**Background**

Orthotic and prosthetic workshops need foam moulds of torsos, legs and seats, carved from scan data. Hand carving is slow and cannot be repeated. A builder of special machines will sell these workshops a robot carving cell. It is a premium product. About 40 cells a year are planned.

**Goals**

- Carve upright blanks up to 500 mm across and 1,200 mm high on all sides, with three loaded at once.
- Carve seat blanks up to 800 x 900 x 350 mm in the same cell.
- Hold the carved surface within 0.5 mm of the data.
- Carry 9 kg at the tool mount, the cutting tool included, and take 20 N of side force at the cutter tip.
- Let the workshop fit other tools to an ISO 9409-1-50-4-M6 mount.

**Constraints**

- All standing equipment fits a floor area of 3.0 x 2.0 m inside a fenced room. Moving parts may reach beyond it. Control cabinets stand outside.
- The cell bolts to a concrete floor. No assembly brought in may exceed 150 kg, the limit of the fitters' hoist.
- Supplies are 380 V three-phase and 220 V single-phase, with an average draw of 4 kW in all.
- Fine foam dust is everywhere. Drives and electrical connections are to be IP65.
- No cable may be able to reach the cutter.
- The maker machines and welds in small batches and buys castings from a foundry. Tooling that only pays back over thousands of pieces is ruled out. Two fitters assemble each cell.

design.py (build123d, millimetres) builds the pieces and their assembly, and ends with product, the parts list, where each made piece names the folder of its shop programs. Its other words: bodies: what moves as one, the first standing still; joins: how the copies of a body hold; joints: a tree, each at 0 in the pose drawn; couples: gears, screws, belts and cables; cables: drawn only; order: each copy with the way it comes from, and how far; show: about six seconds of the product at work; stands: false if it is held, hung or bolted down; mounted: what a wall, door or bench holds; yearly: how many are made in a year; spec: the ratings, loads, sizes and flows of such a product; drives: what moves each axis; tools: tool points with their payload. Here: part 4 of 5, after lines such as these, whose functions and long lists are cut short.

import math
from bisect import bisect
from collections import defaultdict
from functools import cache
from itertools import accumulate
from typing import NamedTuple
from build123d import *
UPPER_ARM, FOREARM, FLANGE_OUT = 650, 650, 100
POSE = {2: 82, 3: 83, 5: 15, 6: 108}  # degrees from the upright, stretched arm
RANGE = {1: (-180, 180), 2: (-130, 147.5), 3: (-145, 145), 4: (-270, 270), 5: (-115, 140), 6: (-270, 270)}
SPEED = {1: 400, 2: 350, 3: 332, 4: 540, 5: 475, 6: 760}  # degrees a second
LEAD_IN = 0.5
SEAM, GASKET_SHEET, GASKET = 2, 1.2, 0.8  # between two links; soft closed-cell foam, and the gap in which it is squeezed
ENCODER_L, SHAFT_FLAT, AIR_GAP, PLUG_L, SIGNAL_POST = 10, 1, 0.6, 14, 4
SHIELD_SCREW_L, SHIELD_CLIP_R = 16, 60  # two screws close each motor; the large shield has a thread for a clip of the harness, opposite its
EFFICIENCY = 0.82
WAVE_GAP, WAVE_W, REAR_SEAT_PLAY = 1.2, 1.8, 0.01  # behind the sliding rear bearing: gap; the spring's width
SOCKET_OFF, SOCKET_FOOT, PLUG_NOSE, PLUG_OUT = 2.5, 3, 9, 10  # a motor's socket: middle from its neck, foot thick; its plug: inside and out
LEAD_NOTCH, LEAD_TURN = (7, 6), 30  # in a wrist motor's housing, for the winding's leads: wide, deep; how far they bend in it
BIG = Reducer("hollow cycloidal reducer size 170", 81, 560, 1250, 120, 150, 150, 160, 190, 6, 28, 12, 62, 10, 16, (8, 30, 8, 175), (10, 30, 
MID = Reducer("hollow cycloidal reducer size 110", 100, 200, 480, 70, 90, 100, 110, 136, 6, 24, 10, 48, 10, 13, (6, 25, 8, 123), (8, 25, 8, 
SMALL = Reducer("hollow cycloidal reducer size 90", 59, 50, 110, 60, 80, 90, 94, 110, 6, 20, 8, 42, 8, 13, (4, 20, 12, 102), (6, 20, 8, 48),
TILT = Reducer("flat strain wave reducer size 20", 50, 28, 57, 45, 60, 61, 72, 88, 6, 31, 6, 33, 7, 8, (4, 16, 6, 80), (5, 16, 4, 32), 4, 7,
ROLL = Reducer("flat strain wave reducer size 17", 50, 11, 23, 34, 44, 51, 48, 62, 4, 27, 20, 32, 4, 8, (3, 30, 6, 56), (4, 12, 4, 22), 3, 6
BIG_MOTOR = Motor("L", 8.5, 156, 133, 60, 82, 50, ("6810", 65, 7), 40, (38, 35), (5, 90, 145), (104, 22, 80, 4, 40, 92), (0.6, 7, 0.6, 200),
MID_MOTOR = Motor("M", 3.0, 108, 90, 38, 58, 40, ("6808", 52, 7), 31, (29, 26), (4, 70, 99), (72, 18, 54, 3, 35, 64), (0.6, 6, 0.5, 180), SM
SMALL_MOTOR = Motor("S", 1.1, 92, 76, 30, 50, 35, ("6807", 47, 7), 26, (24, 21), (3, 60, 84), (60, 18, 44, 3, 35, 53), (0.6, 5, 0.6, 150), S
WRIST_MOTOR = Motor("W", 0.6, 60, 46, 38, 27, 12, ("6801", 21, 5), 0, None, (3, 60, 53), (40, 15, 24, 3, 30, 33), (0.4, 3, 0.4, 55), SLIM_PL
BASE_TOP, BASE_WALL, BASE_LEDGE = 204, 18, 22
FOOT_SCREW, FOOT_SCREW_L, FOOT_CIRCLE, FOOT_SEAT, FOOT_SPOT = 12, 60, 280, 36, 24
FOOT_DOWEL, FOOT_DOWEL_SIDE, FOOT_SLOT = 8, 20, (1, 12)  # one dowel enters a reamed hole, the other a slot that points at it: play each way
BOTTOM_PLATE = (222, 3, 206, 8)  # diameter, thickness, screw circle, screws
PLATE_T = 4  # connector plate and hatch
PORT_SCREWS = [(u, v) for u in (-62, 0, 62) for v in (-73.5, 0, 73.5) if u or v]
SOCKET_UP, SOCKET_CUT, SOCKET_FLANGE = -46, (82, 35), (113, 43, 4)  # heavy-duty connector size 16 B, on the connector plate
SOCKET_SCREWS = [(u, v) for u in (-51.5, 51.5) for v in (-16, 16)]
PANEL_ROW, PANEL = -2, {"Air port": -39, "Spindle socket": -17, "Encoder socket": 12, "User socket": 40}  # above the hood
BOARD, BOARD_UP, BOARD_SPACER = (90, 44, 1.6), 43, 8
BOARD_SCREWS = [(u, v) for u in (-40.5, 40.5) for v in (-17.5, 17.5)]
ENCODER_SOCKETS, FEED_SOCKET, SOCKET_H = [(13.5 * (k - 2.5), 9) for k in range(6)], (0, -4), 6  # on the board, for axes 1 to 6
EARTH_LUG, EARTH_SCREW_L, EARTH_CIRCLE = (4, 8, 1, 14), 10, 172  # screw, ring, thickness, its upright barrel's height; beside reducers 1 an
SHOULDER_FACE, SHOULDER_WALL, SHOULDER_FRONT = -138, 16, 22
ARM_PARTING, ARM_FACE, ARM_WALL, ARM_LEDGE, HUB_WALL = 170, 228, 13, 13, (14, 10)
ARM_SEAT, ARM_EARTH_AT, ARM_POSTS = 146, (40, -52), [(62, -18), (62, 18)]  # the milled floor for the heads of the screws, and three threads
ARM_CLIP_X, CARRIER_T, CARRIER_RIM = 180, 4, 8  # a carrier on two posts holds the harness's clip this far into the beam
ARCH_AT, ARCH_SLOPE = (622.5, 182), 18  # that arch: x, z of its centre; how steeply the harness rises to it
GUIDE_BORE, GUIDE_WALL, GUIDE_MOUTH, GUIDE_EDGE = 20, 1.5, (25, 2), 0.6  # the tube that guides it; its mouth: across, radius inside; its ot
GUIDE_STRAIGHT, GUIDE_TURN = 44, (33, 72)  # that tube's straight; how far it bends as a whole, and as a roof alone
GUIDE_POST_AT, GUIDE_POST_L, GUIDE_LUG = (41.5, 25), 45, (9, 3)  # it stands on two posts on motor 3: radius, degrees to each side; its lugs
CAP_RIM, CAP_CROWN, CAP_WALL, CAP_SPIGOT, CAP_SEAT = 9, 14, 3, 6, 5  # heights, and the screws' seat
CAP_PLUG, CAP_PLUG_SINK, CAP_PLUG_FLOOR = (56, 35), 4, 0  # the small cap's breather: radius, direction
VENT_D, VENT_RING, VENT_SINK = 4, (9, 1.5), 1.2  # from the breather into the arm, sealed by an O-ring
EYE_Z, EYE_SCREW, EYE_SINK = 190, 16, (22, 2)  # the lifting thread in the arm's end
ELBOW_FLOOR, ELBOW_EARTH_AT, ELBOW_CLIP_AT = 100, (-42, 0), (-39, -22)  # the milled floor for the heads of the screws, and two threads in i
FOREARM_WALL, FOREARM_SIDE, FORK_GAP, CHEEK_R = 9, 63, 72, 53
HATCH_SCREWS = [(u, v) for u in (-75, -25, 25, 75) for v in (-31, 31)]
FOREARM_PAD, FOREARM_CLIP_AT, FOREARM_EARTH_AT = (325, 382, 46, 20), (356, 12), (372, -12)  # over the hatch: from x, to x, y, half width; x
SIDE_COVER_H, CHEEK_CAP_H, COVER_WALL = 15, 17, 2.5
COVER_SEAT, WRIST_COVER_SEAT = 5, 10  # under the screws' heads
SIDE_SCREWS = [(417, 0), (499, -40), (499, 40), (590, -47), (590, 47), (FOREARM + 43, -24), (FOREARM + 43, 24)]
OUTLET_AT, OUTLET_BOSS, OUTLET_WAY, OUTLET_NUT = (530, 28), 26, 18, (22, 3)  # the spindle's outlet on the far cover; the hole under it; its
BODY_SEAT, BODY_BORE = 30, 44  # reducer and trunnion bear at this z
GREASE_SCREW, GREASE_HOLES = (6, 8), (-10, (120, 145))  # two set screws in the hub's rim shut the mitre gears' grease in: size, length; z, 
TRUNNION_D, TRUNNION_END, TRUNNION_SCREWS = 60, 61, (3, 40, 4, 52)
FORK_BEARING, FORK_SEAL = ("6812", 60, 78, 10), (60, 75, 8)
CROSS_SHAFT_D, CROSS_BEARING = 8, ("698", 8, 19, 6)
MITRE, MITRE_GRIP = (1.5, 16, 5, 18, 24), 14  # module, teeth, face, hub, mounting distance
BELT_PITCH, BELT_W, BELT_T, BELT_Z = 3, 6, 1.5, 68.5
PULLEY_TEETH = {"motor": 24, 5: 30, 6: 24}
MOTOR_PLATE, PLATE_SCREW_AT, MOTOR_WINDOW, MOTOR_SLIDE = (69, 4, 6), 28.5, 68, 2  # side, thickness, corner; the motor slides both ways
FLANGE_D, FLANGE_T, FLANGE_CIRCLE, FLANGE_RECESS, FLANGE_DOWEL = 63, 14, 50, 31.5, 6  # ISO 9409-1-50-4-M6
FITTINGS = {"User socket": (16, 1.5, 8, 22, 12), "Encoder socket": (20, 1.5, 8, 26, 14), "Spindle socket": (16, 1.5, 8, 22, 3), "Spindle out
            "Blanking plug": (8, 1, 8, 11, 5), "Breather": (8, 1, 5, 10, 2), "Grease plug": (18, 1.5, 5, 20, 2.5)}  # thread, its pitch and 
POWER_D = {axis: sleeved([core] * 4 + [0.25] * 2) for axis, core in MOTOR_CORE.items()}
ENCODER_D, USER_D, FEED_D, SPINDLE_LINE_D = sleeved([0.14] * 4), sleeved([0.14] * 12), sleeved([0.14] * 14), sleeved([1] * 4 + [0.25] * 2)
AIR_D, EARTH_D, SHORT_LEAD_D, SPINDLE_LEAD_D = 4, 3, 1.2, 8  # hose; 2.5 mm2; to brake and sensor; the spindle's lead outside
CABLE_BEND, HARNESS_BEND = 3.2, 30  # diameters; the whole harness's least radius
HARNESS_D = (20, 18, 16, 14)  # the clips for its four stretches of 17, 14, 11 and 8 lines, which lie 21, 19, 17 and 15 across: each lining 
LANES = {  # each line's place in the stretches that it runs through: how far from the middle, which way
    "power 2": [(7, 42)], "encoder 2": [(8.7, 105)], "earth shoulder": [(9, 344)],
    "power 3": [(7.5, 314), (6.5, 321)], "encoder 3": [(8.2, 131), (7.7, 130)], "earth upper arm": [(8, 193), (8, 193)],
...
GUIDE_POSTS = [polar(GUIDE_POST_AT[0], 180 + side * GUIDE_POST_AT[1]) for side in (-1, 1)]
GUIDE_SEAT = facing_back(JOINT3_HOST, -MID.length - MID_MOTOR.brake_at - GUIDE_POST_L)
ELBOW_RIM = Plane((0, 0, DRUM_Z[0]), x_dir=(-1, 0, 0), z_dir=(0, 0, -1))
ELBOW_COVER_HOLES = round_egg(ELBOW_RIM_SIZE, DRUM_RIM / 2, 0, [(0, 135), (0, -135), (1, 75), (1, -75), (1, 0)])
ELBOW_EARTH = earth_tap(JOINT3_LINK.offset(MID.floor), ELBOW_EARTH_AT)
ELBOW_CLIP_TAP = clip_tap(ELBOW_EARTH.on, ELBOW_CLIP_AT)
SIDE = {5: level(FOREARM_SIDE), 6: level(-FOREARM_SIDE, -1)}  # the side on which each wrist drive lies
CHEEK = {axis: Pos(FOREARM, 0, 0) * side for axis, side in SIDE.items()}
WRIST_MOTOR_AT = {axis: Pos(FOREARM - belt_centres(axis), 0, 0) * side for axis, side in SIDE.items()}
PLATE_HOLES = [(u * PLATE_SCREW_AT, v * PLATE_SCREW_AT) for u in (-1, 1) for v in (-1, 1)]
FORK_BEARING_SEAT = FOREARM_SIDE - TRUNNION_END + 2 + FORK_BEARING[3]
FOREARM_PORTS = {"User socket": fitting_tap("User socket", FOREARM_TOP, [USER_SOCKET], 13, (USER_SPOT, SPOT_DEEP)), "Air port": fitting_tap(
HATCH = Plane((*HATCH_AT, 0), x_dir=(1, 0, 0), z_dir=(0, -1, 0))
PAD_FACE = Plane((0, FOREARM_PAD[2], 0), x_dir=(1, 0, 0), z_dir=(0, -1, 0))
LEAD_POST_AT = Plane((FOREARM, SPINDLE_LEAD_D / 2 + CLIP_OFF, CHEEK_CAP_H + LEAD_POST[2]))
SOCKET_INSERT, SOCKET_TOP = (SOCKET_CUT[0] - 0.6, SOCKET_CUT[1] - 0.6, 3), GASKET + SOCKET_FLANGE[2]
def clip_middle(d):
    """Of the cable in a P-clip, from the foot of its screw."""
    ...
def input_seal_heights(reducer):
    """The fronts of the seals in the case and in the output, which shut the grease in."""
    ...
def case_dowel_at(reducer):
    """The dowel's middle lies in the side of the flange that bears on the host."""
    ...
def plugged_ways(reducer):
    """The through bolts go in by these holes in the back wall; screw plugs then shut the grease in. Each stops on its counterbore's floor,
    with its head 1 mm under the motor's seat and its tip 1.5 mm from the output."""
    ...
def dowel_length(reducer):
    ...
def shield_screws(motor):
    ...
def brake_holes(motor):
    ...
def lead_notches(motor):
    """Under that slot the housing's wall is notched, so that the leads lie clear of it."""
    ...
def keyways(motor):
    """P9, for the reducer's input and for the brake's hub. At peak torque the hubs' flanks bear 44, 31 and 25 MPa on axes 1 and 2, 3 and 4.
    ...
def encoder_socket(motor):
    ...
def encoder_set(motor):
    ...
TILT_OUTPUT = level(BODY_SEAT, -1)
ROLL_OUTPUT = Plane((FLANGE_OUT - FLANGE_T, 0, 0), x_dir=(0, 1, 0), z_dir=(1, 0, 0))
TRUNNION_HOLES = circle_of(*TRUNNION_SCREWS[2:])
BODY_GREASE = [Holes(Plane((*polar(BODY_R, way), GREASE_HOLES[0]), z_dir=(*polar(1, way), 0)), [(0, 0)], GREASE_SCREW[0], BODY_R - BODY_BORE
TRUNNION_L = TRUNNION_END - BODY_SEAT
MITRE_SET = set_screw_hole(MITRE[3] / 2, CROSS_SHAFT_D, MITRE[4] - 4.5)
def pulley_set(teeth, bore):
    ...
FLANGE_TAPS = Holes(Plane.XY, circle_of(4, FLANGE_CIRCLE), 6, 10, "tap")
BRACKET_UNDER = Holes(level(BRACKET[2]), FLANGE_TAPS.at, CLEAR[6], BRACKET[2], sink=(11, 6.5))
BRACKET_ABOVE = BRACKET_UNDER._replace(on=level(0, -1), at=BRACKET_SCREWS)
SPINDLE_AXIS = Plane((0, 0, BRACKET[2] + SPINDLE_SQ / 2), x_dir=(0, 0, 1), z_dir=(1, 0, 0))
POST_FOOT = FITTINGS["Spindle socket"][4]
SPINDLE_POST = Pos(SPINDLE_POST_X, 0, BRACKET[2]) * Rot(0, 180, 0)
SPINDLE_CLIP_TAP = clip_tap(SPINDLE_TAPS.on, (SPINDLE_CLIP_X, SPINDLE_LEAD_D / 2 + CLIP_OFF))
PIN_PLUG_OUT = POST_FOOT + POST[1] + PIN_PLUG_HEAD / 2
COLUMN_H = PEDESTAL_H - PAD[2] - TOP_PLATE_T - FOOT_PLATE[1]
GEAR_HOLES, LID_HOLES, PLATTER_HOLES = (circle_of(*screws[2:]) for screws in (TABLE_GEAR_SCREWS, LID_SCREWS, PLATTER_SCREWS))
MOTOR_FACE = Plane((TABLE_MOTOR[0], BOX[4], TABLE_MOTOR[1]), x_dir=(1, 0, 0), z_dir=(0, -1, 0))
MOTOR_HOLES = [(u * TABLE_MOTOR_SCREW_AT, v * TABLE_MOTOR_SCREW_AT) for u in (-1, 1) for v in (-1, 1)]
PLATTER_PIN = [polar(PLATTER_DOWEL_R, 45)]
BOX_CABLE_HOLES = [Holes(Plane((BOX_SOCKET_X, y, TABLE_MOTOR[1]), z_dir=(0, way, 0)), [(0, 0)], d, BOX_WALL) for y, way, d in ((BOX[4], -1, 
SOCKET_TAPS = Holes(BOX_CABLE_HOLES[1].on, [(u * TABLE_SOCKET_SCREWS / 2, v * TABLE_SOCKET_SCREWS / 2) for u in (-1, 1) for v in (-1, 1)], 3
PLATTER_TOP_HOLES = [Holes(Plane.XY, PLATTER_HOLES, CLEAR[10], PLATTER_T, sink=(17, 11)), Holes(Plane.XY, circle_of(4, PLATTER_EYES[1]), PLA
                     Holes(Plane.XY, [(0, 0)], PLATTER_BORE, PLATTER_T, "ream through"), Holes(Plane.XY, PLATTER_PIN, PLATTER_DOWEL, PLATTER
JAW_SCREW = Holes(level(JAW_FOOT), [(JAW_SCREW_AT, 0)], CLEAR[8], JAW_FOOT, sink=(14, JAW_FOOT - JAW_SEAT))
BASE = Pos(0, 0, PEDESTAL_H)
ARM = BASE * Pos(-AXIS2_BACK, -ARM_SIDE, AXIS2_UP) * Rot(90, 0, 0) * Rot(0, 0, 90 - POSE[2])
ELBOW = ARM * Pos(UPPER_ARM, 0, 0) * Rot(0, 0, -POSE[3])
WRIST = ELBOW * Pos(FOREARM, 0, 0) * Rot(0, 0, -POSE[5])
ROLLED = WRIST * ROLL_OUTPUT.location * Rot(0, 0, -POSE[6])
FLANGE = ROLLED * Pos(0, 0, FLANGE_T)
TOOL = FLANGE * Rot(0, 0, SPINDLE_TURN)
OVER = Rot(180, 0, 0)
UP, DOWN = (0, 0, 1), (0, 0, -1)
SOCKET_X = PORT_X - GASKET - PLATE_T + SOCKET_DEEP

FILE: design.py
FRAME_OF = {"frame": BASE, "shoulder": BASE, "upper arm": ARM, "elbow": ELBOW, "forearm": ELBOW, "wrist": WRIST, "tool": TOOL}

PLACES, BODIES = defaultdict(list), defaultdict(list, frame=[])
JOINS, JOINTS, COUPLES, DRIVES, CABLES, MOUNTED, ENDS = [], [], [], [], [], [], {}


def point(place, *at):
    return [round(v, 3) for v in (place * Pos(*at or (0, 0, 0))).position]


def way(place, direction=UP):
    return [round(v, 6) for v in (place * Pos(*direction)).position - place.position]


def corner(on, *at, radius=0, place=None):
    return on, ((place or FRAME_OF[on]) * Pos(*at or (0, 0, 0))).position, radius


class Clip(NamedTuple):
    """A P-clip round a cable of diameter d, which runs along its y. It, or its spacer, stands at `foot`, in the frame of the body `on`."""
    on: str
    d: float
    spacer: float
    foot: Location

    def along(self, by=0, radius=0):
        """A corner on the line through its middle."""
        return corner(self.on, 0, by, 0, radius=radius, place=FRAME_OF[self.on] * self.foot * Pos(0, 0, self.spacer) * Pos(*clip_middle(self.d)))


def shield_foot(joint, turn=0):
    return joint.offset(-BIG.length - BIG_MOTOR.brake_at).location * Rot(0, 0, turn) * Pos(-SHIELD_CLIP_R, 0) * OVER


ACROSS, POST_L, MOTOR2_TURN = Rot(0, 0, -90), 15, 180
CARRIER_AT, OUTLET_COVER_AT = ARM_FLOOR.offset(POST_L).location, SIDE[6].offset(GASKET).location
TO_AXIS2 = math.degrees(math.asin(clip_middle(HARNESS_D[0])[0] / SHIELD_CLIP_R))
BASE_CLIP = Clip("frame", HARNESS_D[0], 45, shield_foot(JOINT1))
SHOULDER_CLIP = Clip("shoulder", HARNESS_D[0], 65, shield_foot(JOINT2_HOST, MOTOR2_TURN) * Rot(0, 0, TO_AXIS2) * ACROSS)
ARM_CLIP = Clip("upper arm", HARNESS_D[1], POST_L, CARRIER_AT * CARRIER_TAP.on.location * Pos(*CARRIER_TAP.at[0]) * ACROSS)
ELBOW_CLIP = Clip("elbow", HARNESS_D[2], 35, ELBOW_CLIP_TAP.on.location * Pos(*ELBOW_CLIP_AT) * Rot(0, 0, ELBOW_CLIP_TURN) * ACROSS)
FOREARM_CLIP = Clip("forearm", HARNESS_D[3], POST_L, PAD_FACE.location * Pos(*FOREARM_CLIP_AT) * ACROSS)
LEAD_CLIP = Clip("forearm", SPINDLE_LEAD_D, 0, OUTLET_COVER_AT * LEAD_POST_AT.location * ACROSS)
SPINDLE_CLIP = Clip("tool", SPINDLE_LEAD_D, POST_L, SPINDLE_CLIP_TAP.on.location * Pos(*SPINDLE_CLIP_TAP.at[0]) * ACROSS)


def copy(piece, place, on):
    PLACES[piece].append(place)
    BODIES[on].append(f"{piece}-{len(PLACES[piece])}")
    return BODIES[on][-1]


def copies(piece, shape):
    return [place * shape for place in PLACES[piece]]


def step(names, place, travel, direction=UP):
    return {"put": [names] if isinstance(names, str) else names, "from": way(place, direction), "travel": travel}


def fit(piece, place, on, travel, direction=UP):
    return step(copy(piece, place, on), place, travel, direction)


def group(name, steps, place, travel, direction=UP):
    return [{"group": name, "steps": steps}, step("@" + name, place, travel, direction)]


def screws(size, length, heads, spots, on, reach=0):  # all are set with sealing threadlocker
    return step([copy(f"Screw M{size}x{length}", heads * Pos(*spot), on) for spot in spots], heads, length + 1 + reach)


def joined(first, *others, how="press"):
    JOINS.extend([first["put"][0] if isinstance(first, dict) else first, other["put"][0] if isinstance(other, dict) else other, how] for other in others)


def hinge(name, on, moves, place, direction=UP, **more):
    JOINTS.append({"name": name, "type": "hinge", "on": on, "moves": moves, "at": point(place), "axis": way(place, direction), **more})


def axis_hinge(axis, on, moves, place, direction=UP):
    hinge(f"axis {axis}", on, moves, place, direction, range=[end - POSE.get(axis, 0) for end in RANGE[axis]])


def bearing(name, place, inside, outside, travel, direction=UP):
    return step([copy(f"Bearing {name} inner ring", place, inside), copy(f"Bearing {name} outer ring", place, outside)], place, travel, direction)


def set_screw(hub, hole, on, reach=0):
    return fit("Set screw M3x4", hub * hole.on.location * Pos(0, 0, 4 - hole.depth), on, hole.depth + 2 + reach)


def fit_motor(axis, motor, at, host, reducer, ratio):
    """A motor is built and tested as a closed unit, then screwed behind the face `at`. It drives the axis."""
    size, rotor_body, width, plug = motor.name, f"rotor {axis}", motor.bearing[2], motor.plug
    clear, back = motor.length + motor.shaft_out + 10, at * Pos(0, 0, -motor.brake_at)
    housing, stator = fit(f"Motor housing {size}", at, host, clear, DOWN), fit(f"Stator {size}", at, host, clear, DOWN)
    shaft, rotor = {"put": [copy(f"Rotor shaft {size}", at, rotor_body)]}, fit(f"Rotor {size}", at, rotor_body, motor.length, DOWN)
    rings = [bearing(motor.bearing[0], at * Pos(0, 0, z), rotor_body, host, 45, direction) for z, direction in ((-motor.front_wall, UP), (-motor.rear_bearing_at - width, DOWN))]
    spring, shield = fit(f"Wave spring {size}", at * Pos(0, 0, -motor.rear_bearing_at - width - WAVE_GAP / 2), host, clear, DOWN), fit(f"End shield {size}", at, host, clear, DOWN)
    brake, encoder = (step([copy(f"{fixed} {size}", at, host), copy(f"{moving} {size}", at, rotor_body)], at, 40, DOWN) for fixed, moving in (("Brake", "Brake disc"), ("Encoder", "Encoder ring")))
    keys = [fit(f"Key {size}", at * slot.on.offset(-slot.depth).location, rotor_body, 10) for slot in keyways(motor)]
    power, signal = back * Pos(motor.socket_r, 0), at * Pos(*encoder_socket(motor), -motor.length)
    socket = fit(f"Motor socket {plug.name}", power, host, 10, DOWN)
    plugs = [fit(f"Motor plug {plug.name}", power, host, 45, DOWN), fit("Encoder plug", signal, host, PLUG_L, DOWN)]
    joined(stator, housing, how="glue")
    joined(shaft, rotor, how="glue")
    joined(shaft, *rings, *keys)
    joined(rings[0]["put"][1], housing)
    joined(plugs[0], socket)  # all plugs are keyed and latched, and grip their cable
    joined(plugs[1], encoder)
    hinge(rotor_body, host, rotor_body, at * Pos(0, 0, -motor.front_wall))
    DRIVES.append({"joint": f"axis {axis}", "by": [stator["put"][0], rotor["put"][0]], "rated": min(reducer.rated, round(motor.torque * ratio * EFFICIENCY)), "peak": reducer.peak, "speed": SPEED[axis], "brake": True})
    ENDS[axis], ENDS[f"motor {axis}"] = (host, power * Pos(SOCKET_OFF, 0, -plug.high - PLUG_OUT), signal * Pos(0, 0, -PLUG_L)), (motor, back)
    unit = [housing, stator, *group(rotor_body, [shaft, rotor, *rings, *keys], at, clear, DOWN), spring, shield, screws(motor.tie[0], SHIELD_SCREW_L, back * OVER, shield_screws(motor), host),
            socket, screws(3, 8, power * Pos(*plug.foot, -SOCKET_FOOT) * OVER, [(0, 0)], host), brake, encoder,
            screws(*motor.brake[3:5], at * Pos(0, 0, -motor.length) * OVER, brake_holes(motor), host), set_screw(at, encoder_set(motor), rotor_body, (motor.brake[0] - motor.brake[2]) / 2)]
    return [*group(f"motor {axis}", unit, at, clear, DOWN), screws(*motor.tie[:2], back * OVER, circle_of(4, motor.tie[2]), host), *plugs]


def fit_dowel(reducer, middle, on, direction):
    return fit(f"Dowel {reducer.dowel}x{dowel_length(reducer)}", middle * Pos(0, 0, -reducer.dowel), on, reducer.dowel + 2, direction)


def pinned_link(piece, place, reducer, out_at, on):
    """A wrist link has its dowel pressed in on the bench, over an anvil, so that no press loads the reducer's small bearing."""
    link, dowel = {"put": [copy(piece, place, on)]}, fit_dowel(reducer, out_at * Pos(*dowel_hole(reducer)[0]), on, DOWN)
    joined(dowel, link)
    return [link, dowel]


def fit_reducer(size, reducer, case_at, out_at, host, link, rotor_body, input_at=None, hollow=False):
    """The bought unit with its seals and a dowel in its case; a hollow one has another in its output. Both flanges are bedded in liquid gasket."""
    unit = [copy(f"Reducer {size} case", case_at, host), copy(f"Reducer {size} output", out_at, link), copy(f"Reducer {size} input", input_at or case_at, rotor_body),
            copy(f"Crossed roller {size} outer ring", case_at, host), copy(f"Crossed roller {size} inner ring", out_at, link)]
    if hollow:
        unit += [copy(f"Input seal {size}", at * Pos(0, 0, z), on) for at, z, on in zip((case_at, out_at), input_seal_heights(reducer), (host, link))]
    seal = fit(f"Output seal {size}", case_at * Pos(0, 0, -reducer.nose), host, reducer.nose + reducer.seal_w + 2)
    dowels = [fit_dowel(reducer, case_at * case_dowel_at(reducer), host, UP if reducer is TILT else DOWN)]
    if hollow:
        dowels.append(fit_dowel(reducer, out_at * Pos(*dowel_hole(reducer)[0]), link, UP))
    joined(seal, unit[0])  # the reducer comes with this seal in place
    for dowel, flange in zip(dowels, unit):
        joined(dowel, flange)
    return unit, [{"put": unit}, seal, *dowels]


def fit_drive(axis, reducer, motor, case_at, out_at, host, link, sense, between=(), turn=0, last=()):
    """A hollow drive is built aside and pushed into its host. The motor's shaft and its key slide into the reducer's input."""
    size, motor_at, ways = motor.name, case_at * Rot(0, 0, turn), plugged_ways(reducer)
    unit, steps = fit_reducer(size, reducer, case_at, out_at, host, link, f"rotor {axis}", motor_at, hollow=True)
    axis_hinge(axis, host, link, case_at * Pos(0, 0, -reducer.nose - reducer.seal_w), (0, 0, sense))
    tube, liner = (fit(f"{piece} {size}", out_at, link, reducer.length + motor.length + 10, direction) for piece, direction in (("Cable tube", UP), ("Tube liner", DOWN)))
    joined(liner, tube, how="glue")
    steps += [tube, *between]
    if reducer.both_ways:  # the plugs go in with thread sealant, and are tightened on their shoulders
        back = case_at * ways.on.offset(-ways.sink[1]).location
        steps.append(step([copy("Grease plug", back * Pos(*spot), host) for spot in ways.at], back, ways.depth + 1))
    steps += [*fit_motor(axis, motor, motor_at * Pos(0, 0, -reducer.length), host, reducer, reducer.ratio), liner, *last]
    COUPLES.append({"follows": f"rotor {axis}", "drive": f"axis {axis}", "ratio": -sense * reducer.ratio, "between": [unit[2], unit[1]], "unit": True})
    return group(f"drive {axis}", steps, case_at, reducer.length + motor.length + 20)


def fit_joint(axis, reducer, motor, case_at, out_at, host, link, sense, turn=0, last=()):
    drive = fit_drive(axis, reducer, motor, case_at, out_at, host, link, sense, turn=turn, last=last)
    return [*drive, screws(*reducer.case_screws[:2], case_at * Pos(0, 0, reducer.flange_t - reducer.seat), case_holes(reducer), host)]


def fit_link(piece, place, reducer, out_at, on, reach):
    return [step(copy(piece, place, on), out_at, 60), screws(*reducer.out_screws[:2], out_at * Pos(0, 0, reducer.floor), out_holes(reducer), on, reach)]


def fit_clip(clip, reach=0, aside=0):
    foot = FRAME_OF[clip.on] * clip.foot
    top = foot * Pos(0, 0, clip.spacer)
    spacer = [fit(f"Spacer M5x{clip.spacer}", foot, clip.on, SPACER_STUD + 2 + reach)] if clip.spacer else []
    band = {"put": [copy(f"Clip {clip.d}", top, clip.on)], "path": [way(top, move) for move in ((0, 0, 5), (-aside, 0, 0), (0, 0, reach)) if any(move)]}
    return [*spacer, band, screws(5, 10, top * Pos(0, 0, CLIP_FOOT), [(0, 0)], clip.on, reach)]


def fit_carrier():
    """The arm's clip is closed round the harness at the hub's mouth, and its carrier is then slid into the beam."""
    on, floor, top = ARM_CLIP.on, ARM * ARM_FLOOR.location, ARM * CARRIER_AT
    posts = step([copy(f"Spacer M5x{POST_L}", floor * Pos(*spot), on) for spot in ARM_POSTS], floor, 110)
    carrier = {"group": "carrier", "steps": [{"put": [copy("Clip carrier", top, on)]}, *fit_clip(ARM_CLIP)]}
    path = [way(ARM, move) for move in ((0, 0, 5), (-(ARM_POSTS[0][0] + ARM_CLIP_X) / 2, 0, 0), (0, 0, 100))]
    return [posts, carrier, {"put": ["@carrier"], "path": path}, screws(5, 12, top * Pos(0, 0, CARRIER_T), ARM_POSTS, on, 80)]


def fit_guided_joint(joint):
    """Drive 3 brings the guide's posts in with it. The harness is threaded through the guide at the small hub's mouth, and the guide is then slid in under the cap's seat."""
    on, seat = "upper arm", ARM * GUIDE_SEAT.location
    posts = step([copy(f"Spacer M5x{GUIDE_POST_L}", seat * Pos(*spot, -GUIDE_POST_L), on) for spot in GUIDE_POSTS], seat, SPACER_STUD + 2)
    x, z = polar(GUIDE_STRAIGHT - 2 * GUIDE_MOUTH[1], ARCH_SLOPE)
    return [*fit_joint(3, MID, MID_MOTOR, ARM * JOINT3_HOST.location, joint, on, "elbow", 1, last=[posts]),
            {"put": [copy("Harness guide", ARM, on)], "path": [way(ARM, move) for move in ((x, 0, z), (0, 0, 50))]}, screws(5, 10, seat * Pos(0, 0, GUIDE_LUG[1]), GUIDE_POSTS, on, 20)]


def fit_plate(name, face, spots, on="frame"):
    """A plate's gasket, and a washer in each of its holes."""
    return [fit(f"{name} gasket", face, on, 10), step([copy("Washer", face * Pos(*spot), on) for spot in spots], face, 5)]


def fit_cover(name, seat, on, size, length, under_head, spots):
    return [fit(f"{name} gasket", seat, on, 30), fit(f"{name} cover", seat * Pos(0, 0, GASKET), on, 40), screws(size, length, seat * Pos(0, 0, GASKET + under_head), spots, on)]


def fit_earth(name, face, on, length=EARTH_SCREW_L):
    size, d, thick, high = EARTH_LUG
    ENDS[f"earth {name}"] = face * Pos(d, 0, thick + high) * OVER
    return [fit("Toothed washer", face, on, 5), fit("Earth lug", face * Pos(0, 0, thick), on, 5), screws(size, length, face * Pos(0, 0, 2 * thick), [(0, 0)], on)]

def fit_link_earth(on, tap, wall=0):
    """The lug lies along the circle round the axis; with a wall, on that wall's far side."""
    x, y = tap.at[0]
    face = FRAME_OF[on] * tap.on.location * Pos(x, y, -wall) * Rot(0, 0, math.degrees(math.atan2(y, x)) + 90)
    return fit_earth(on, face * OVER if wall else face, on)


def build_pedestal():
    middle, top = Pos(PEDESTAL_X, 0, 0), Pos(0, 0, FOOT_PLATE[1] + COLUMN_H)
    foot = {"put": [copy("Foot plate", middle, "frame")]}
    halves = [fit("Column half", middle * Pos(0, 0, FOOT_PLATE[1]) * Rot(0, 0, turn), "frame", 100) for turn in (0, 180)]
    plate = fit("Top plate", top, "frame", 50)
    pads = [copy("Foot pad", top * Pos(*spot, TOP_PLATE_T) * Rot(0, 0, turn), "frame") for spot, turn in zip(FOOT_HOLES, (0, 120, 60))]
    dowels = [copy(f"Dowel {FOOT_DOWEL}x20", BASE * Pos(*spot, -PAD[2]), "frame") for spot in FOOT_DOWELS]
    for half in halves:  # MAG fillet and butt welds
        joined(half, foot, plate, how="weld")
    joined(*halves, how="weld")
    joined(plate, *pads, how="weld")
    for dowel, pad in zip(dowels, pads[1:]):
        joined(dowel, pad)
    MOUNTED.append(foot["put"][0])
    return [foot, *halves, plate, step(pads, top, 20), step(dowels, top, 20)]


def build_base():
    joint, under = BASE * JOINT1.location, BASE * OVER
    # the shoulder is closed above, so both rings of screws of axis 1 go in from below
    shoulder = [fit("Shoulder", BASE, "shoulder", 60), screws(*BIG.out_screws[:2], joint * Pos(0, 0, BIG.floor - BIG.out_screws[1]) * OVER, out_holes(BIG, True), "shoulder", BIG.length)]
    steps = [{"put": [copy("Base", BASE, "frame")]}, *fit_link_earth("frame", BASE_EARTH, BASE_LEDGE), *fit_drive(1, BIG, BIG_MOTOR, joint, joint, "frame", "shoulder", 1, shoulder),
             screws(*BIG.case_screws[:2], BASE * Pos(0, 0, BASE_TOP - BASE_LEDGE) * OVER, case_holes(BIG, True), "frame", BASE_TOP - BASE_LEDGE), *fit_clip(BASE_CLIP)]
    port = BASE * PORT.location
    back, front = port * Pos(0, 0, GASKET), port * Pos(0, 0, GASKET + PLATE_T)
    plate = {"put": [copy("Connector plate", back, "frame")]}
    spacers = [copy("Standoff", front * Pos(*spot) * OVER, "frame") for spot in PORT_PLATE_STUDS.at]
    board_at = back * Pos(0, BOARD_UP, -BOARD_SPACER) * OVER
    socket_at = front * Pos(0, SOCKET_UP, 0)
    seal, socket, hood_seal, hood = (fit(piece, socket_at, "frame", 30) for piece in ("Socket seal", "Base socket", "Hood seal", "Connector hood"))
    joined(plate, *spacers)
    joined(hood, socket)  # two levers latch it and squeeze its seal
    ENDS.update({"board": board_at * Pos(0, 0, BOARD[2])} | {f"base {piece}": front * Pos(u, PANEL_ROW, -FITTINGS[piece][2]) for piece, u in PANEL.items()})
    panel = [plate, step(spacers, front, 15), fit("Interface board", board_at, "frame", 10), screws(3, 8, ENDS["board"], BOARD_SCREWS, "frame"),
             seal, socket, screws(4, 10, socket_at * Pos(0, 0, SOCKET_TOP), SOCKET_SCREWS, "frame"), *(fit(piece, front * Pos(u, PANEL_ROW), "frame", 10) for piece, u in PANEL.items())]
    steps += [*fit_plate("Connector", port, PORT_SCREWS), *group("connector panel", panel, port, 40), screws(4, 12, front, PORT_SCREWS, "frame"),
              *fit_plate("Bottom", under, BASE_UNDER[0].at), fit("Bottom plate", under * Pos(0, 0, GASKET), "frame", 10), screws(4, 10, under * Pos(0, 0, GASKET + BOTTOM_PLATE[1]), BASE_UNDER[0].at, "frame")]
    # the shoulder overhangs the foot's screws: axis 1 is turned to reach each with a straight key
    bolts = [{"put": [copy(f"Screw M{FOOT_SCREW}x{FOOT_SCREW_L}", BASE * Pos(x, y, FOOT_SEAT), "frame")], "path": [[0, 0, 80], [round(x), round(y), 0]]} for x, y in FOOT_HOLES]
    return [*group("base", steps, BASE, 60), *bolts, hood_seal, hood]


def build_links():
    joint2, joint3, joint4 = ARM * JOINT2_LINK.location, ELBOW * JOINT3_LINK.location, ELBOW * JOINT4.location
    steps = [*fit_link_earth("shoulder", SHOULDER_EARTH, SHOULDER_FRONT), *fit_joint(2, BIG, BIG_MOTOR, BASE * JOINT2_HOST.location, joint2, "shoulder", "upper arm", -1, MOTOR2_TURN), *fit_clip(SHOULDER_CLIP),
             *fit_link("Upper arm", ARM, BIG, joint2, "upper arm", 100), *fit_link_earth("upper arm", ARM_FLOOR_TAPS[0]), *fit_carrier(),
             *fit_guided_joint(joint3), *fit_link("Elbow", ELBOW, MID, joint3, "elbow", 115), *fit_link_earth("elbow", ELBOW_EARTH), *fit_clip(ELBOW_CLIP, 80, 20),
             *fit_joint(4, SMALL, SMALL_MOTOR, joint4, joint4, "elbow", "forearm", 1), *fit_link("Forearm", ELBOW, SMALL, joint4, "forearm", 540),
             *fit_earth("forearm", ELBOW * PAD_FACE.location * Pos(*FOREARM_EARTH_AT) * ACROSS, "forearm"), *fit_clip(FOREARM_CLIP, 110)]
    # the ports are screwed in first, and their lines plugged in from inside, while hatch and motor windows are open
    for piece, holes in FOREARM_PORTS.items():
        face = ELBOW * holes.on.offset(-holes.sink[1]).location
        steps.append(step([copy("Blanking plug" if spare else piece, face * Pos(*spot), "forearm") for spare, spot in enumerate(holes.at)], face, 15))
        ENDS[piece] = face * Pos(*holes.at[0], -FITTINGS[piece][2])
    cap, plug = fit("Socket cap", ENDS["User socket"] * Pos(0, 0, FITTINGS["User socket"][2]), "forearm", 15), fit("Fork plug", ELBOW, "forearm", 150, (1, 0, 0))
    joined(cap, f"User socket-{len(PLACES['User socket'])}")
    joined(plug, "Forearm-1", how="glue")  # bedded in sealant
    return [*steps, cap, plug]


def fit_pulley(piece, teeth, bore, at, on):
    return [fit(piece, at, on, 20), set_screw(at, pulley_set(teeth, bore), on)]


def build_wrist():
    # axis 5: the reducer sits in the near cheek, and its output carries the tilting body
    tilt_case, tilt_out = ELBOW * Pos(FOREARM, 0, 0) * TILT_OUTPUT.location, WRIST * TILT_OUTPUT.location
    tilt, tilt_steps = fit_reducer("5", TILT, tilt_case, tilt_out, "forearm", "wrist", "input 5")
    axis_hinge(5, "forearm", "wrist", tilt_case * Pos(0, 0, -TILT.nose - TILT.seal_w))
    hinge("input 5", "forearm", "input 5", tilt_case * Pos(0, 0, 4 - TILT.length), DOWN)
    steps = [*group("pinned body", pinned_link("Tilting body", WRIST, TILT, tilt_out, "wrist"), ELBOW, 120, (1, 0, 0)), *group("reducer 5", tilt_steps, tilt_case, 50, DOWN),
             screws(*TILT.case_screws[:2], tilt_case * Pos(0, 0, -TILT.seat) * OVER, case_holes(TILT), "forearm"), screws(*TILT.out_screws[:2], tilt_out * Pos(0, 0, TILT.floor), out_holes(TILT), "wrist")]
    # axis 6: mitre gears turn the drive from the pivot into the reducer in the nose
    roll_case = WRIST * ROLL_OUTPUT.location
    meshed = Rot(0, 0, 180 / MITRE[1])
    roll, roll_steps = fit_reducer("6", ROLL, roll_case, ROLLED, "wrist", "tool", "input 6", roll_case * meshed)
    axis_hinge(6, "wrist", "tool", roll_case * Pos(0, 0, -ROLL.nose - ROLL.seal_w), DOWN)
    hinge("input 6", "wrist", "input 6", roll_case * Pos(0, 0, -ROLL.length))
    wheel_at = roll_case * meshed * Pos(0, 0, -ROLL_OUTPUT.origin.X)
    wheel = fit("Mitre gear", wheel_at, "input 6", 20, DOWN)
    steps += [*group("reducer 6", [*roll_steps, wheel, set_screw(wheel_at, MITRE_SET, "input 6")], roll_case, 80),
              screws(*ROLL.case_screws[:2], roll_case * Pos(0, 0, ROLL.flange_t - ROLL.seat), case_holes(ROLL), "wrist")]
    across = WRIST * OVER
    hinge("cross shaft", "wrist", "cross shaft", across * Pos(0, 0, BODY_SEAT))
    trunnion = {"put": [copy("Trunnion", across * Pos(0, 0, BODY_SEAT), "wrist")]}
    rings = [bearing(CROSS_BEARING[0], across * Pos(0, 0, z), "cross shaft", "wrist", 50) for z in (BODY_SEAT, TRUNNION_END - CROSS_BEARING[3])]
    shaft, pinion = {"put": [copy("Cross shaft", across, "cross shaft")]}, fit("Mitre gear", across, "cross shaft", 20, DOWN)
    cheek = ELBOW * CHEEK[6].location
    seal = fit("Trunnion seal", cheek * Pos(0, 0, -FORK_BEARING_SEAT - 2), "forearm", 30)
    pivot = bearing(FORK_BEARING[0], cheek * Pos(0, 0, -FORK_BEARING_SEAT), "wrist", "forearm", TRUNNION_L, DOWN)
    joined(trunnion, *(rings_["put"][1] for rings_ in rings), pivot)
    joined(shaft, *rings)
    joined("Forearm-1", seal, pivot["put"][1])
    # No press goes through the balls: the pivot's bearing and the shaft's first one go on by their inner rings on the bench, and then into their seats by their outer rings.
    # The second is pressed on both rings at once, with an anvil under the shaft.
    unit = [trunnion, pivot, *group("cross shaft", [shaft, rings[0]], across, 50, DOWN), rings[1], pinion, set_screw(across, MITRE_SET, "cross shaft")]
    steps += [seal, *group("trunnion", unit, across, 70),
              screws(*TRUNNION_SCREWS[:2], across * Pos(0, 0, TRUNNION_END), TRUNNION_HOLES, "wrist"),
              *(fit("Set screw M{}x{}".format(*GREASE_SCREW), WRIST * hole.on.offset(-LEAD_IN).location, "wrist", 2 * GREASE_SCREW[1]) for hole in BODY_GREASE)]
    # both motors lie across the forearm, each with a belt under its side's cover
    lift = Pos(0, 0, BELT_Z - FOREARM_SIDE)
    driven = {5: fit_pulley("Pulley 5", PULLEY_TEETH[5], CROSS_SHAFT_D, ELBOW * CHEEK[5].location * lift, "input 5"), 6: fit_pulley("Pulley 6", PULLEY_TEETH[6], CROSS_SHAFT_D, across * Pos(0, 0, BELT_Z), "cross shaft")}
    for axis, reducer, follower in ((5, TILT, "input 5"), (6, ROLL, "cross shaft")):
        at = ELBOW * WRIST_MOTOR_AT[axis].location * Rot(0, 0, 180)
        motor = [{"put": [copy("Motor plate", at, "forearm")]}, *fit_motor(axis, WRIST_MOTOR, at, "forearm", reducer, reducer.ratio * PULLEY_TEETH[axis] / PULLEY_TEETH["motor"])]
        pulley = fit_pulley("Motor pulley", PULLEY_TEETH["motor"], WRIST_MOTOR.end_d, at * lift, f"rotor {axis}")
        belt = copy(f"Belt {axis}", ELBOW * CHEEK[axis].location * lift, "forearm")
        # The motor is plugged in outside, on its service loops. With it slid toward the fork the belt slips on over the plain pulley; it is then drawn back with a spring balance and screwed down.
        steps += [*group(f"wrist drive {axis}", motor + pulley, at, 110), *driven[axis], {"put": [belt], "in_place": "wound"}, screws(4, 10, at * Pos(0, 0, MOTOR_PLATE[1]), PLATE_HOLES, "forearm")]
        if axis == 5:
            COUPLES.append({"follows": "input 5", "drive": "axis 5", "ratio": TILT.ratio, "between": [tilt[2], tilt[1]], "unit": True})
        else:
            COUPLES.append({"follows": "input 6", "drive": "axis 6", "ratio": ROLL.ratio, "between": [roll[2], roll[1]], "unit": True})
            # the cross shaft also turns one to one with axis 5, which the controller makes up for
            COUPLES.append({"follows": "cross shaft", "drive": "input 6", "ratio": -1, "between": [pinion["put"][0], wheel["put"][0]]})
            DRIVES[-1]["with"] = "axis 5"
        COUPLES.append({"follows": f"rotor {axis}", "drive": follower, "between": [pulley[0]["put"][0], driven[axis][0]["put"][0]], "belt": belt})
    return steps


def fit_outlet_cover():
    seat, at = ELBOW * SIDE[6].location, ELBOW * OUTLET_COVER_AT
    outlet_at = ENDS["outlet"] = at * Pos(*OUTLET_AT, CHEEK_CAP_H)
    cover, insert = {"put": [copy("Outlet cover", at, "forearm")]}, fit("Insert", at * LEAD_POST_AT.location, "forearm", 10)
    outlet, nut = fit("Spindle outlet", outlet_at, "forearm", 10), fit("Outlet nut", at * Pos(*OUTLET_AT, SIDE_COVER_H - COVER_WALL) * OVER, "forearm", 15)
    plug = fit("Outlet plug", outlet_at, "forearm", POST[1] + 2)
    joined(insert, cover)
    joined(plug, outlet)
    return [fit("Wrist gasket", seat, "forearm", 30), *group("outlet cover", [cover, insert, outlet, nut], seat, 40), screws(3, 16, at * Pos(0, 0, WRIST_COVER_SEAT), SIDE_SCREWS, "forearm"), plug, *fit_clip(LEAD_CLIP)]


def close_covers():
    steps = [*fit_cover("Shoulder", BASE * SHOULDER_RIM.location, "shoulder", 5, 16, COVER_SEAT, SHOULDER_COVER_HOLES), *fit_cover("Elbow", ELBOW * ELBOW_RIM.location, "elbow", 4, 16, COVER_SEAT, ELBOW_COVER_HOLES)]
    steps += [*fit_cover("Wrist", ELBOW * SIDE[5].location, "forearm", 3, 16, WRIST_COVER_SEAT, SIDE_SCREWS), *fit_outlet_cover()]
    steps.append(fit("Vent O-ring", ARM * ARM_VENT.on.location * Pos(*ARM_VENT.at[0], -VENT_SINK / 2), "upper arm", 5))
    for name, hub, spots in zip(("Shoulder", "Elbow"), HUB_AT, CAP_HOLES):
        seat = ARM * hub.offset(ARM_FACE).location
        sealed = [{"put": [copy(f"{name} cap", seat, "upper arm")]}, {"put": [copy(f"{name} O-ring", seat * Pos(0, 0, -CAP_SPIGOT / 2), "upper arm")], "in_place": "opened"}]
        steps += [*group(f"{name} cap", sealed, seat, 20), screws(5, 12, seat * Pos(0, 0, CAP_SEAT), spots, "upper arm")]
    steps += [fit("Breather", seat * Pos(*polar(*CAP_PLUG), CAP_CROWN - CAP_PLUG_SINK), "upper arm", 10), fit("Set screw M16x12", ARM * ARM_EYE.on.offset(-EYE_SINK[1] - 1).location, "upper arm", 25)]
    hatch = ELBOW * HATCH.location
    return [*steps, *fit_plate("Hatch", hatch, HATCH_SCREWS, "forearm"), fit("Hatch plate", hatch * Pos(0, 0, GASKET), "forearm", 20), screws(4, 12, hatch * Pos(0, 0, GASKET + PLATE_T), HATCH_SCREWS, "forearm")]


def build_tool():
    dowel = fit(f"Dowel {FLANGE_DOWEL}x12", FLANGE * Pos(FLANGE_CIRCLE / 2, 0, -7), "tool", 10)
    steps = [*group("pinned flange", [*pinned_link("Tool flange", FLANGE, ROLL, ROLLED, "tool"), dowel], ROLLED, 60),
             screws(*ROLL.out_screws[:2], ROLLED * Pos(0, 0, ROLL.floor), out_holes(ROLL), "tool", 10),
             fit("Spindle bracket", TOOL, "tool", 15), screws(6, 16, TOOL * Pos(0, 0, BRACKET[2] - BRACKET_UNDER.sink[1]), FLANGE_TAPS.at, "tool")]
    pins = [copy(f"Dowel {FLANGE_DOWEL}x12", TOOL * Pos(*spot, BRACKET[2] - FLANGE_DOWEL), "tool") for spot in BRACKET_DOWELS]
    shaft = TOOL * SPINDLE_AXIS.location
    spindle = [copy("Spindle", TOOL, "tool"), copy("Spindle shaft", shaft, "spindle")]
    plug, cutter = fit("Spindle plug", TOOL * SPINDLE_POST, "tool", POST[1] + 2), fit("Cutter", shaft * Pos(0, 0, COLLET_NUT[1] - CUTTER_GRIP), "spindle", CUTTER_GRIP + 2)
    joined(dowel, "Tool flange-1")
    joined(spindle[0], *pins)
    joined(plug, spindle[0])
    collet, nut = fit("Collet", shaft, "spindle", COLLET[1]), fit("Collet nut", shaft, "spindle", NUT_L)
    joined(collet, cutter, how="clamp")
    hinge("spindle", "tool", "spindle", shaft * Pos(0, 0, SPINDLE_X[1]))
    DRIVES.append({"joint": "spindle", "by": spindle, "rated": 0.8, "peak": 1.6, "speed": CUTTER_RPM * 6})
    # the spindle's screws go in from behind the bracket: axis 6 is turned to bring each clear of the fork
    bolts = [{"put": [copy("Screw M6x20", TOOL * Pos(x, y, BRACKET_ABOVE.sink[1]) * OVER, "tool")], "path": [way(TOOL, (0, 0, -28)), way(TOOL, (x, y, 0))]} for x, y in BRACKET_SCREWS]
    return [*steps, *group("pinned spindle", [{"put": spindle}, step(pins, TOOL, 10, DOWN)], TOOL, 20), *bolts, plug, *fit_clip(SPINDLE_CLIP), collet, nut, cutter]


def build_turntable(k, work):
    (x, y, turn), name = STATIONS[k], f"turntable {k + 1}"
    top = Pos(x, y, PLATTER_TOP) * Rot(0, 0, STATION_TURN)
    box = Pos(x, y, 0) * Rot(0, 0, STATION_TURN + turn)
    lid = box * Pos(0, 0, BOX_TOP + BOX_WALL)
    floor = fit("Housing floor", box, "frame", 20)
    walls = [fit(piece, box, "frame", 100) for piece in ("Front wall", "Back wall")]
    gear = [copy("Table gear", box, "frame"), copy("Table output", top * Pos(0, 0, -PLATTER_TOP), name), copy("Table motor", box * MOTOR_FACE.location, "frame")]
    socket_at = box * BOX_CABLE_HOLES[1].on.location
    socket = fit("Table socket", socket_at, "frame", 20)
    joined(floor, *walls, how="weld")
    joined(*walls, how="weld")
    MOUNTED.append(floor["put"][0])
    hinge(name, "frame", name, box * Pos(0, 0, BOX_TOP))
    DRIVES.append({"joint": name, "by": gear[:2], "rated": 180, "peak": 400, "speed": 180, "brake": True})
    ENDS[name] = box
    platter, mandrel = {"put": [copy("Platter", top, name)]}, fit("Mandrel", top * Pos(0, 0, -PLATTER_T - MANDREL_PILOT), name, 60)
    dowel = fit(f"Dowel {PLATTER_DOWEL}x12", top * Pos(*PLATTER_PIN[0], -PLATTER_T - PLATTER_DOWEL), name, 10, DOWN)
    joined(dowel, platter)  # pressed in on the bench, so that no press loads the gear's bearing
    grommet = fit("Grommet", box * BOX_CABLE_HOLES[0].on.location, "frame", 10)
    steps = [floor, *walls, socket, screws(3, 8, socket_at * Pos(0, 0, TABLE_SOCKET[1]), SOCKET_TAPS.at, "frame"), grommet, *fit_earth(name, box * Pos(*BOX_EARTH, BOX_FLOOR), "frame", 8),
             step(gear, box, 120), screws(5, 20, box * MOTOR_FACE.offset(10).location, MOTOR_HOLES, "frame"),
             screws(*TABLE_GEAR_SCREWS[:2], box * Pos(0, 0, BOX_FLOOR + TABLE_GEAR_FOOT), GEAR_HOLES, "frame"),
             fit("Housing lid", box * Pos(0, 0, BOX_TOP), "frame", 20),
             step([copy("Toothed washer", lid * Pos(*spot), "frame") for spot in LID_HOLES[1:]], lid, 5), screws(*LID_SCREWS[:2], lid * Pos(0, 0, EARTH_LUG[2]), LID_HOLES[1:], "frame"),
             fit("Earth spring", lid * Pos(*LID_HOLES[0]) * Rot(0, 0, 135), "frame", 5), screws(*LID_SCREWS[:2], lid * Pos(0, 0, EARTH_SPRING[2]), LID_HOLES[:1], "frame"),
             *group(f"pinned platter {k + 1}", [platter, dowel], top, 20), mandrel,
             screws(*PLATTER_SCREWS[:2], top * Pos(0, 0, -PLATTER_TOP_HOLES[0].sink[1]), PLATTER_HOLES, name)]  # the mandrel centres the platter before its screws are tightened
    for quarter in range(4):
        jaw = top * Rot(0, 0, 90 * quarter) * Pos(JAWS_AT[k][quarter % 2], 0, 0)
        steps += [fit("Slot nut", jaw * Pos(JAW_SCREW_AT, 0, -T_SLOT[1]), name, 200, (1, 0, 0)), fit("Jaw", jaw, name, 20), screws(8, 25, jaw * Pos(0, 0, JAW_SEAT), JAW_SCREW.at, name)]
    foot, blank = (fit(piece, top, name, MANDREL_TOP - PLATTER_TOP + 10) for piece in (f"Blank foot {k + 1}", work))
    joined(blank, foot, how="glue")  # the mandrel lines up both
    joined(foot, platter, how="rests")  # it is pushed tight on the mandrel, and wedged between the jaws
    return steps, [foot, blank]


def build_table():
    middle = Pos(*TABLE_AT)
    corners = [middle * Pos(u * TABLE[0] / 2, v * TABLE[1] / 2) * Rot(0, 0, turn) for u, v, turn in ((-1, -1, 0), (1, -1, 90), (1, 1, 180), (-1, 1, 270))]
    feet = [copy("Table foot", corner, "frame") for corner in corners]
    legs = [copy("Table leg", corner * Pos(0, 0, TABLE_FOOT[1]), "frame") for corner in corners]
    top = fit("Table top", middle * Pos(0, 0, TABLE[2] - TABLE_T), "frame", 20)
    seats = [fit(piece, Pos(x, y, TABLE[2]) * Rot(0, 0, turn), "frame", 20) for piece, (x, y, turn) in zip(("Seat mould", "Cushion mould"), SEATS_AT)]
    joined(top, *legs, how="weld")
    for leg, foot in zip(legs, feet):
        joined(leg, foot, how="weld")
    for seat in seats:
        joined(seat, top, how="rests")  # double-sided tape holds it while it is carved
    MOUNTED.extend(feet)
    return [step(feet, middle, 20), step(legs, middle, 20), top, *seats]


ORDER = [*build_pedestal(), *build_base(), *build_links(), *build_wrist(), *close_covers(), *build_tool()]
TURNTABLES = [build_turntable(k, work) for k, work in enumerate(("Torso mould", "Lower leg mould", "Leg mould"))]

ORDER += [*(one for steps, _ in TURNTABLES for one in steps), *build_table(), *(one for _, blank in TURNTABLES for one in blank)]


# ================================================================ cables
def lay(d, finish, *corners):
    """A cable along straight lines with rounded corners."""
    ways = [(b[1] - a[1]).normalized() for a, b in zip(corners, corners[1:])]
    through = [(*corners[0][:2], ways[0])]
    for (on, at, radius), before, after in zip(corners[1:], ways, ways[1:]):
        turn, radius = before.get_angle(after), radius or CABLE_BEND * d
        if turn > 1:
            radius = max(radius, 2 / math.radians(turn))
            back, bisector = lean(radius, turn / 2), (after - before).normalized()
            middle = [(on, at + bisector * (math.hypot(back, radius) - radius), (before + after).normalized())] * (turn > 60)
            through += [(on, at - before * back, before), *middle, (on, at + after * back, after)]
    through.append((*corners[-1][:2], ways[-1]))
    CABLES.append({"d": d, "finish": finish, "through": [[on, [round(v, 2) for v in at], [round(v, 4) for v in heading]] for on, at, heading in through]})


def into(on, plug, straight):
    """The last two corners of a cable that ends in a plug."""
    return corner(on, 0, 0, -straight, place=plug), corner(on, 0, 0, 0, place=plug)


def in_frame(on, *spots):
    return [corner(on, *at) for at in spots]


def coil():
    x, y = COIL_AT
    return [corner("forearm", *(Vector(x + COIL_PITCH * k / 4, y) + Vector(0, *polar(COIL_R * math.sqrt(2), 135 - 90 * k))), radius=COIL_R - 1) for k in range(round(4 * COIL_TURNS))]


# The harness runs from the base's socket through the four hollow drives, in their liners. A clip in each link squeezes it, and that link's own lines leave it only behind the clip.
# It lies untwisted at the middle of each range. From clip to clip 0.63, 0.47, 0.90 and 0.86 m take axes 1 to 4, which is 285, 295, 160 and 315 degrees a metre at most;
# the coil takes much of axis 4 by winding up, and its loops give what the twist shortens.
LOOP_X, _, LOOP_Z = BASE_CLIP.along()[1] - BASE.position
BEAM_Z = (ARM_CLIP.along()[1] - ARM.position).dot(ARM.z_axis.direction)
ARCH_X, ARCH_Z = ARCH_AT[0] + HARNESS_BEND, ARCH_AT[1] + lean(HARNESS_BEND, (90 + ARCH_SLOPE) / 2)  # the corner that the arch in the guide rounds
HARNESS = [[corner("frame", SOCKET_X, *HARNESS_START), *(corner("frame", *at, radius=HARNESS_BEND) for at in ((SOCKET_X + HARNESS_LEAD_OUT, *HARNESS_START), (LOOP_X, HARNESS_START[0], LOOP_Z))),
            *(corner("frame", *at, radius=BASE_LOOP / 2 - 1) for at in ((LOOP_X, -BASE_LOOP, LOOP_Z), (BASE_LOOP, -BASE_LOOP, BASE_LOOP_Z), (BASE_LOOP, 0, BASE_LOOP_Z), (0, 0, BASE_LOOP_Z))),
            corner("shoulder", 0, 0, 275, radius=45), SHOULDER_CLIP.along(-60, 45), SHOULDER_CLIP.along(), SHOULDER_CLIP.along(SHIELD_CLIP_R * polar(1, TO_AXIS2)[0], 42)],
           [corner("upper arm", 0, 0, BEAM_Z, radius=55), ARM_CLIP.along(), ARM_CLIP.along(60)],
           [ARM_CLIP.along(120), corner("upper arm", ARCH_X - lean(ARCH_Z - BEAM_Z, 90 - ARCH_SLOPE), 0, BEAM_Z, radius=200), corner("upper arm", ARCH_X, 0, ARCH_Z, radius=HARNESS_BEND), corner("elbow", 0, 0, 4, radius=40),
            corner("elbow", -ELBOW_LOOP[0], -ELBOW_LOOP[0], 2, radius=45), corner("elbow", -ELBOW_LOOP[1], 4, 2, radius=45), ELBOW_CLIP.along(-44, 42), ELBOW_CLIP.along(), ELBOW_CLIP.along(71, 60)],
           [corner("forearm", 192, 0, 0, radius=HARNESS_BEND), corner("forearm", 213, -22, -2, radius=HARNESS_BEND), *coil(), corner("forearm", 324, 35, 3, radius=HARNESS_BEND),
            FOREARM_CLIP.along(-13, HARNESS_BEND), FOREARM_CLIP.along(), FOREARM_CLIP.along(CLIP_W)]]


def lane(line, run_on):
    """The corners of a line that keeps its place in the harness, to where it leaves: `run_on` behind its last clip."""
    path = [(*one, *place) for stretch, place in zip(HARNESS, LANES[line]) for one in stretch]
    heading, up, corners = Vector(1, 0, 0), Vector(UP).rotate(Axis.X, HARNESS_ROLL), []
    for (on, at, radius, distance, direction), (_, ahead, *_) in zip(path, path[1:]):
        aside, after = up.rotate(Axis((0, 0, 0), heading), direction) * distance, (ahead - at).normalized()
        if radius:
            normal, turn = heading.cross(after).normalized(), heading.get_angle(after)
            inward = aside.dot(normal.cross(heading))
            aside, radius = aside - heading * lean(1, turn / 2) * inward, radius - inward
            heading, up = after, up.rotate(Axis((0, 0, 0), normal), turn)
        corners.append((on, at + aside, radius))
    return [*corners[:-1], (on, corners[-1][1] + heading * run_on, 0)]


def from_panel(end, d, line, run_on):
    """From a socket behind the connector plate down into the harness, and through it."""
    start, (_, (_, dip, _), *rest) = into("frame", end, CABLE_BEND * d + 1)[::-1], lane(line, run_on)
    down = rest[0][1] - dip
    return [*start, ("frame", dip + down * ((start[1][1].X - dip.X) / down.X), 0), *rest]


def board_socket(spot):
    return ENDS["board"] * Pos(*spot, SOCKET_H) * OVER


def service_loop(side, out=0):
    """A turn of 170 mm in the forearm, so that a wrist motor can be plugged in before it goes into its window."""
    return (412 + out, 24 + out, side * (20 + out)), (412 + out, -26 - out, side * (24 + out)), (366 - out, -26 - out, side * (28 + out))


def winding_lead(motor):
    """From the socket's neck to the potted end turns: straight, or in one arc where it runs through a notch."""
    neck, winding = motor.plug.neck_l, motor.brake_at - motor.stator_at - motor.stator_l
    half, turn = (winding - neck) / 2, LEAD_TURN if lead_notches(motor) else 0
    return [(motor.socket_r, 0, neck), (motor.socket_r, 0, neck + half), (motor.socket_r - lean(half, turn), 0, winding)]


def wire_motors():
    """Each way: how far behind its clip a line leaves the harness, its corners from there, and the straight into its plug."""
    power_way = {1: (0, [(SOCKET_X, 56, 64), (-66, 64, 60), (-20, 86, 48), (63, 50, 39)], 23), 2: (40, [], 26), 3: (14, [(250, 26, 166), (570, 34, 196), (640, 34, 209)], 20), 4: (25, [], 25),
                 5: (15, [*service_loop(-1), (366, 38, -33), (490, 38, -33)], 17), 6: (16, [*service_loop(1), (366, 8, 33)], 18)}
    signal_way = {1: (0, [(-88, 58, 84), (-40, 66, 72), (-22, 66, 29)], 12), 2: (20, [], 23), 3: (18, [(550, -30, 194), (600, -38, 200), (656, -38, 200), (656, -36, 223.5)], 15), 4: (25, [], 14),
                  5: (16, [*service_loop(-1, 6), (360, 34, -39), (500, 34, -42)], 12), 6: (16, [*service_loop(1, 6), (360, 4, 42)], 12)}
    for axis, socket in zip(POWER_D, ENCODER_SOCKETS):
        host, power, signal = ENDS[axis]
        run_on, spots, straight = power_way[axis]
        lay(POWER_D[axis], "orange rubber", *(lane(f"power {axis}", run_on) if run_on else []), *in_frame(host, *spots), *into(host, power, straight))
        run_on, spots, straight = signal_way[axis]
        start = from_panel(board_socket(socket), ENCODER_D, f"encoder {axis}", run_on) if run_on else into(host, board_socket(socket), CABLE_BEND * ENCODER_D + 1)[::-1]
        lay(ENCODER_D, "black rubber", *start, *in_frame(host, *spots), *into(host, signal, straight))
        # short leads from the motor's socket: to the winding, to the brake's coil, and the winding's sensor to the encoder
        motor, shield = ENDS[f"motor {axis}"]
        x, y, encoder = motor.socket_r + SOCKET_OFF, motor.plug.long / 2, -motor.brake[1] - ENCODER_L / 2
        rim = math.sqrt((motor.brake[0] / 2) ** 2 - (y + 6) ** 2)
        for d, finish, spots in ((motor.plug.neck - 1, "orange rubber", winding_lead(motor)),
                                 (SHORT_LEAD_D, "red plastic", [(x, -y, -9), (x, -y - 6, -9), (rim, -y - 6, -9)]), (SHORT_LEAD_D, "white plastic", [(x, y, -9), (x, y + 6, -9), (x, y + 6, encoder), (rim, y + 6, encoder)])):
            lay(d, finish, *(corner(host, *at, place=shield) for at in spots))


def wire_earths():
    """Each casting has a wire of its own from the earth bar of the base's socket."""
    lay(EARTH_D, "green plastic", *in_frame("frame", (SOCKET_X, -15, 60), (-84, -15, 60)), *into("frame", ENDS["earth frame"], 40))
    for on, run_on, spot, straight in (("shoulder", 20, (-110, 60, 390), 140), ("upper arm", 16, (200, -40, 174), 25), ("elbow", 22, (-22, 8, 9), 17), ("forearm", 18, (376, -2, 1), 36)):
        lay(EARTH_D, "green plastic", *lane(f"earth {on}", run_on), corner(on, *spot), *into(on, ENDS[f"earth {on}"], straight))


def wire_the_rest():
    rise = CABLE_BEND * FEED_D + 1
    start = into("frame", board_socket(FEED_SOCKET), rise)[::-1]
    lay(FEED_D, "grey rubber", *start, *into("frame", ENDS["base Encoder socket"], start[1][1].X - ENDS["base Encoder socket"].position.X))
    through_arm = lambda piece, d, run_on: from_panel(ENDS[f"base {piece}"], d, piece, run_on)
    lay(USER_D, "grey rubber", *through_arm("User socket", USER_D, 20), *into("forearm", ENDS["User socket"], 28))
    lay(AIR_D, "blue plastic", *through_arm("Air port", AIR_D, 16), *in_frame("forearm", (400, 32, 10), (424, 35, 10)), *into("forearm", ENDS["Air port"], 13))
    inner = ENDS["outlet"] * Pos(0, 0, -FITTINGS["Spindle outlet"][2])
    # The spindle's line has a service loop of 200 mm over the hatch. It draws out through the hole under the outlet, so that the cover can be turned over and
    # its rear plug worked in plain view; a hand in the hatch draws it back. It is laid to and fro, and so pulls straight without a twist.
    lay(SPINDLE_LINE_D, "light grey rubber", *through_arm("Spindle socket", SPINDLE_LINE_D, 16), *in_frame("forearm", *OUTLET_LOOP, (420, -34, -6), (480, -40, -20)), *into("forearm", inner, 45))
    # The spindle's lead is a wear part. It lies along the far cover to a clip on axis 5, and has 0.45 m free from there to its clip on the spindle: enough to wind round
    # the wrist over both ranges, but too little to reach the cutter, which takes 0.49 m at the least
    start, end = ENDS["outlet"] * Pos(ANGLED_PLUG[4], 0, PIN_PLUG_OUT) * Rot(0, -90, 0), TOOL * SPINDLE_POST * Pos(ANGLED_PLUG[4], 0, POST_FOOT + ANGLED_PLUG[2]) * Rot(0, -90, 0)
    lay(SPINDLE_LEAD_D, "light grey rubber", *into("forearm", start, 15)[::-1], LEAD_CLIP.along(-25), LEAD_CLIP.along(70, 35), corner("wrist", 90, -20, -175, radius=40), corner("wrist", 95, -175, -80, radius=100),
        SPINDLE_CLIP.along(-65, 35), corner("tool", place=end))
    for k in range(len(STATIONS)):
        name, z = f"turntable {k + 1}", TABLE_MOTOR[1]
        lay(GROMMET[0], "orange rubber", *(corner("frame", BOX_SOCKET_X, y, z, place=ENDS[name]) for y in (BOX[4] - TERMINAL_BOX[0], BOX[5] - TABLE_SOCKET[4])))
        slack = [corner("frame", BOX_SOCKET_X - x, BOX[5] - y, z + up, place=ENDS[name]) for x, y, up in ((7, TABLE_SOCKET[4], 0), (7, 35, 0), (62, 32, 10))]  # the earth wire is the last to be pulled tight
        lay(EARTH_D, "green plastic", *slack, *into("frame", ENDS[f"earth {name}"], 72))


wire_motors()
wire_earths()
wire_the_rest()

# ================================================================ what each piece is
WHITE, STEEL, BLACK = "#f4f4f2 paint", "steel", "black plastic"
CAST = "aluminium A356"  # the castings are heat treated to T6 before they are milled
ALU, S235 = "aluminium 6061-T6", "mild steel S235"
MADE = {
    **{name: (CAST, WHITE) for name in ("Base", "Shoulder", "Upper arm", "Elbow", "Forearm")},
    **{name: ("PA12", WHITE) for name in ("Shoulder cover", "Elbow cover", "Wrist cover", "Outlet cover", "Fork plug")},
    "Harness guide": ("PA12", "white plastic"),
    **{name: (ALU, WHITE) for name in ("Shoulder cap", "Elbow cap", "Connector plate", "Bottom plate", "Hatch plate")},
    **{f"{name} gasket": ("foam", "light grey rubber") for name in ("Shoulder", "Elbow", "Wrist", "Connector", "Bottom", "Hatch")},  # closed-cell EPDM: 0.1 MPa squeezes it by a third
    **{name: (S235, WHITE) for name in ("Foot plate", "Column half", "Top plate", "Housing floor", "Front wall", "Back wall", "Housing lid")},
    **{f"{name} {size}": (ALU, "aluminium") for name in ("Motor housing", "End shield") for size in "LMSW"},
    **{f"Rotor shaft {size}": ("steel C45", STEEL) for size in "LMSW"},
    **{f"Cable tube {size}": (ALU, "anodised aluminium") for size in "LMS"},
    "Foot pad": (S235, "dark grey paint"), "Interface board": ("FR4", "green plastic"), "Tilting body": (ALU, "#8d9196 paint"), "Trunnion": ("stainless steel 303", "stainless steel"),
    "Cross shaft": ("steel C45", STEEL), "Motor plate": (S235, "zinc steel"), "Clip carrier": (S235, "zinc steel"), "Tool flange": ("stainless steel 303", "stainless steel"), "Spindle bracket": (ALU, "aluminium"),
    "Platter": (ALU, "#4b4e55 anodised aluminium"), "Jaw": (ALU, "#6b675c anodised aluminium"), "Slot nut": ("steel C45", "blackened steel"), "Mandrel": ("stainless steel 303", "stainless steel"),
    "Table top": (S235, "#55585c paint"), "Table leg": (S235, "#80858d paint"), "Table foot": (S235, "#80858d paint"),
}
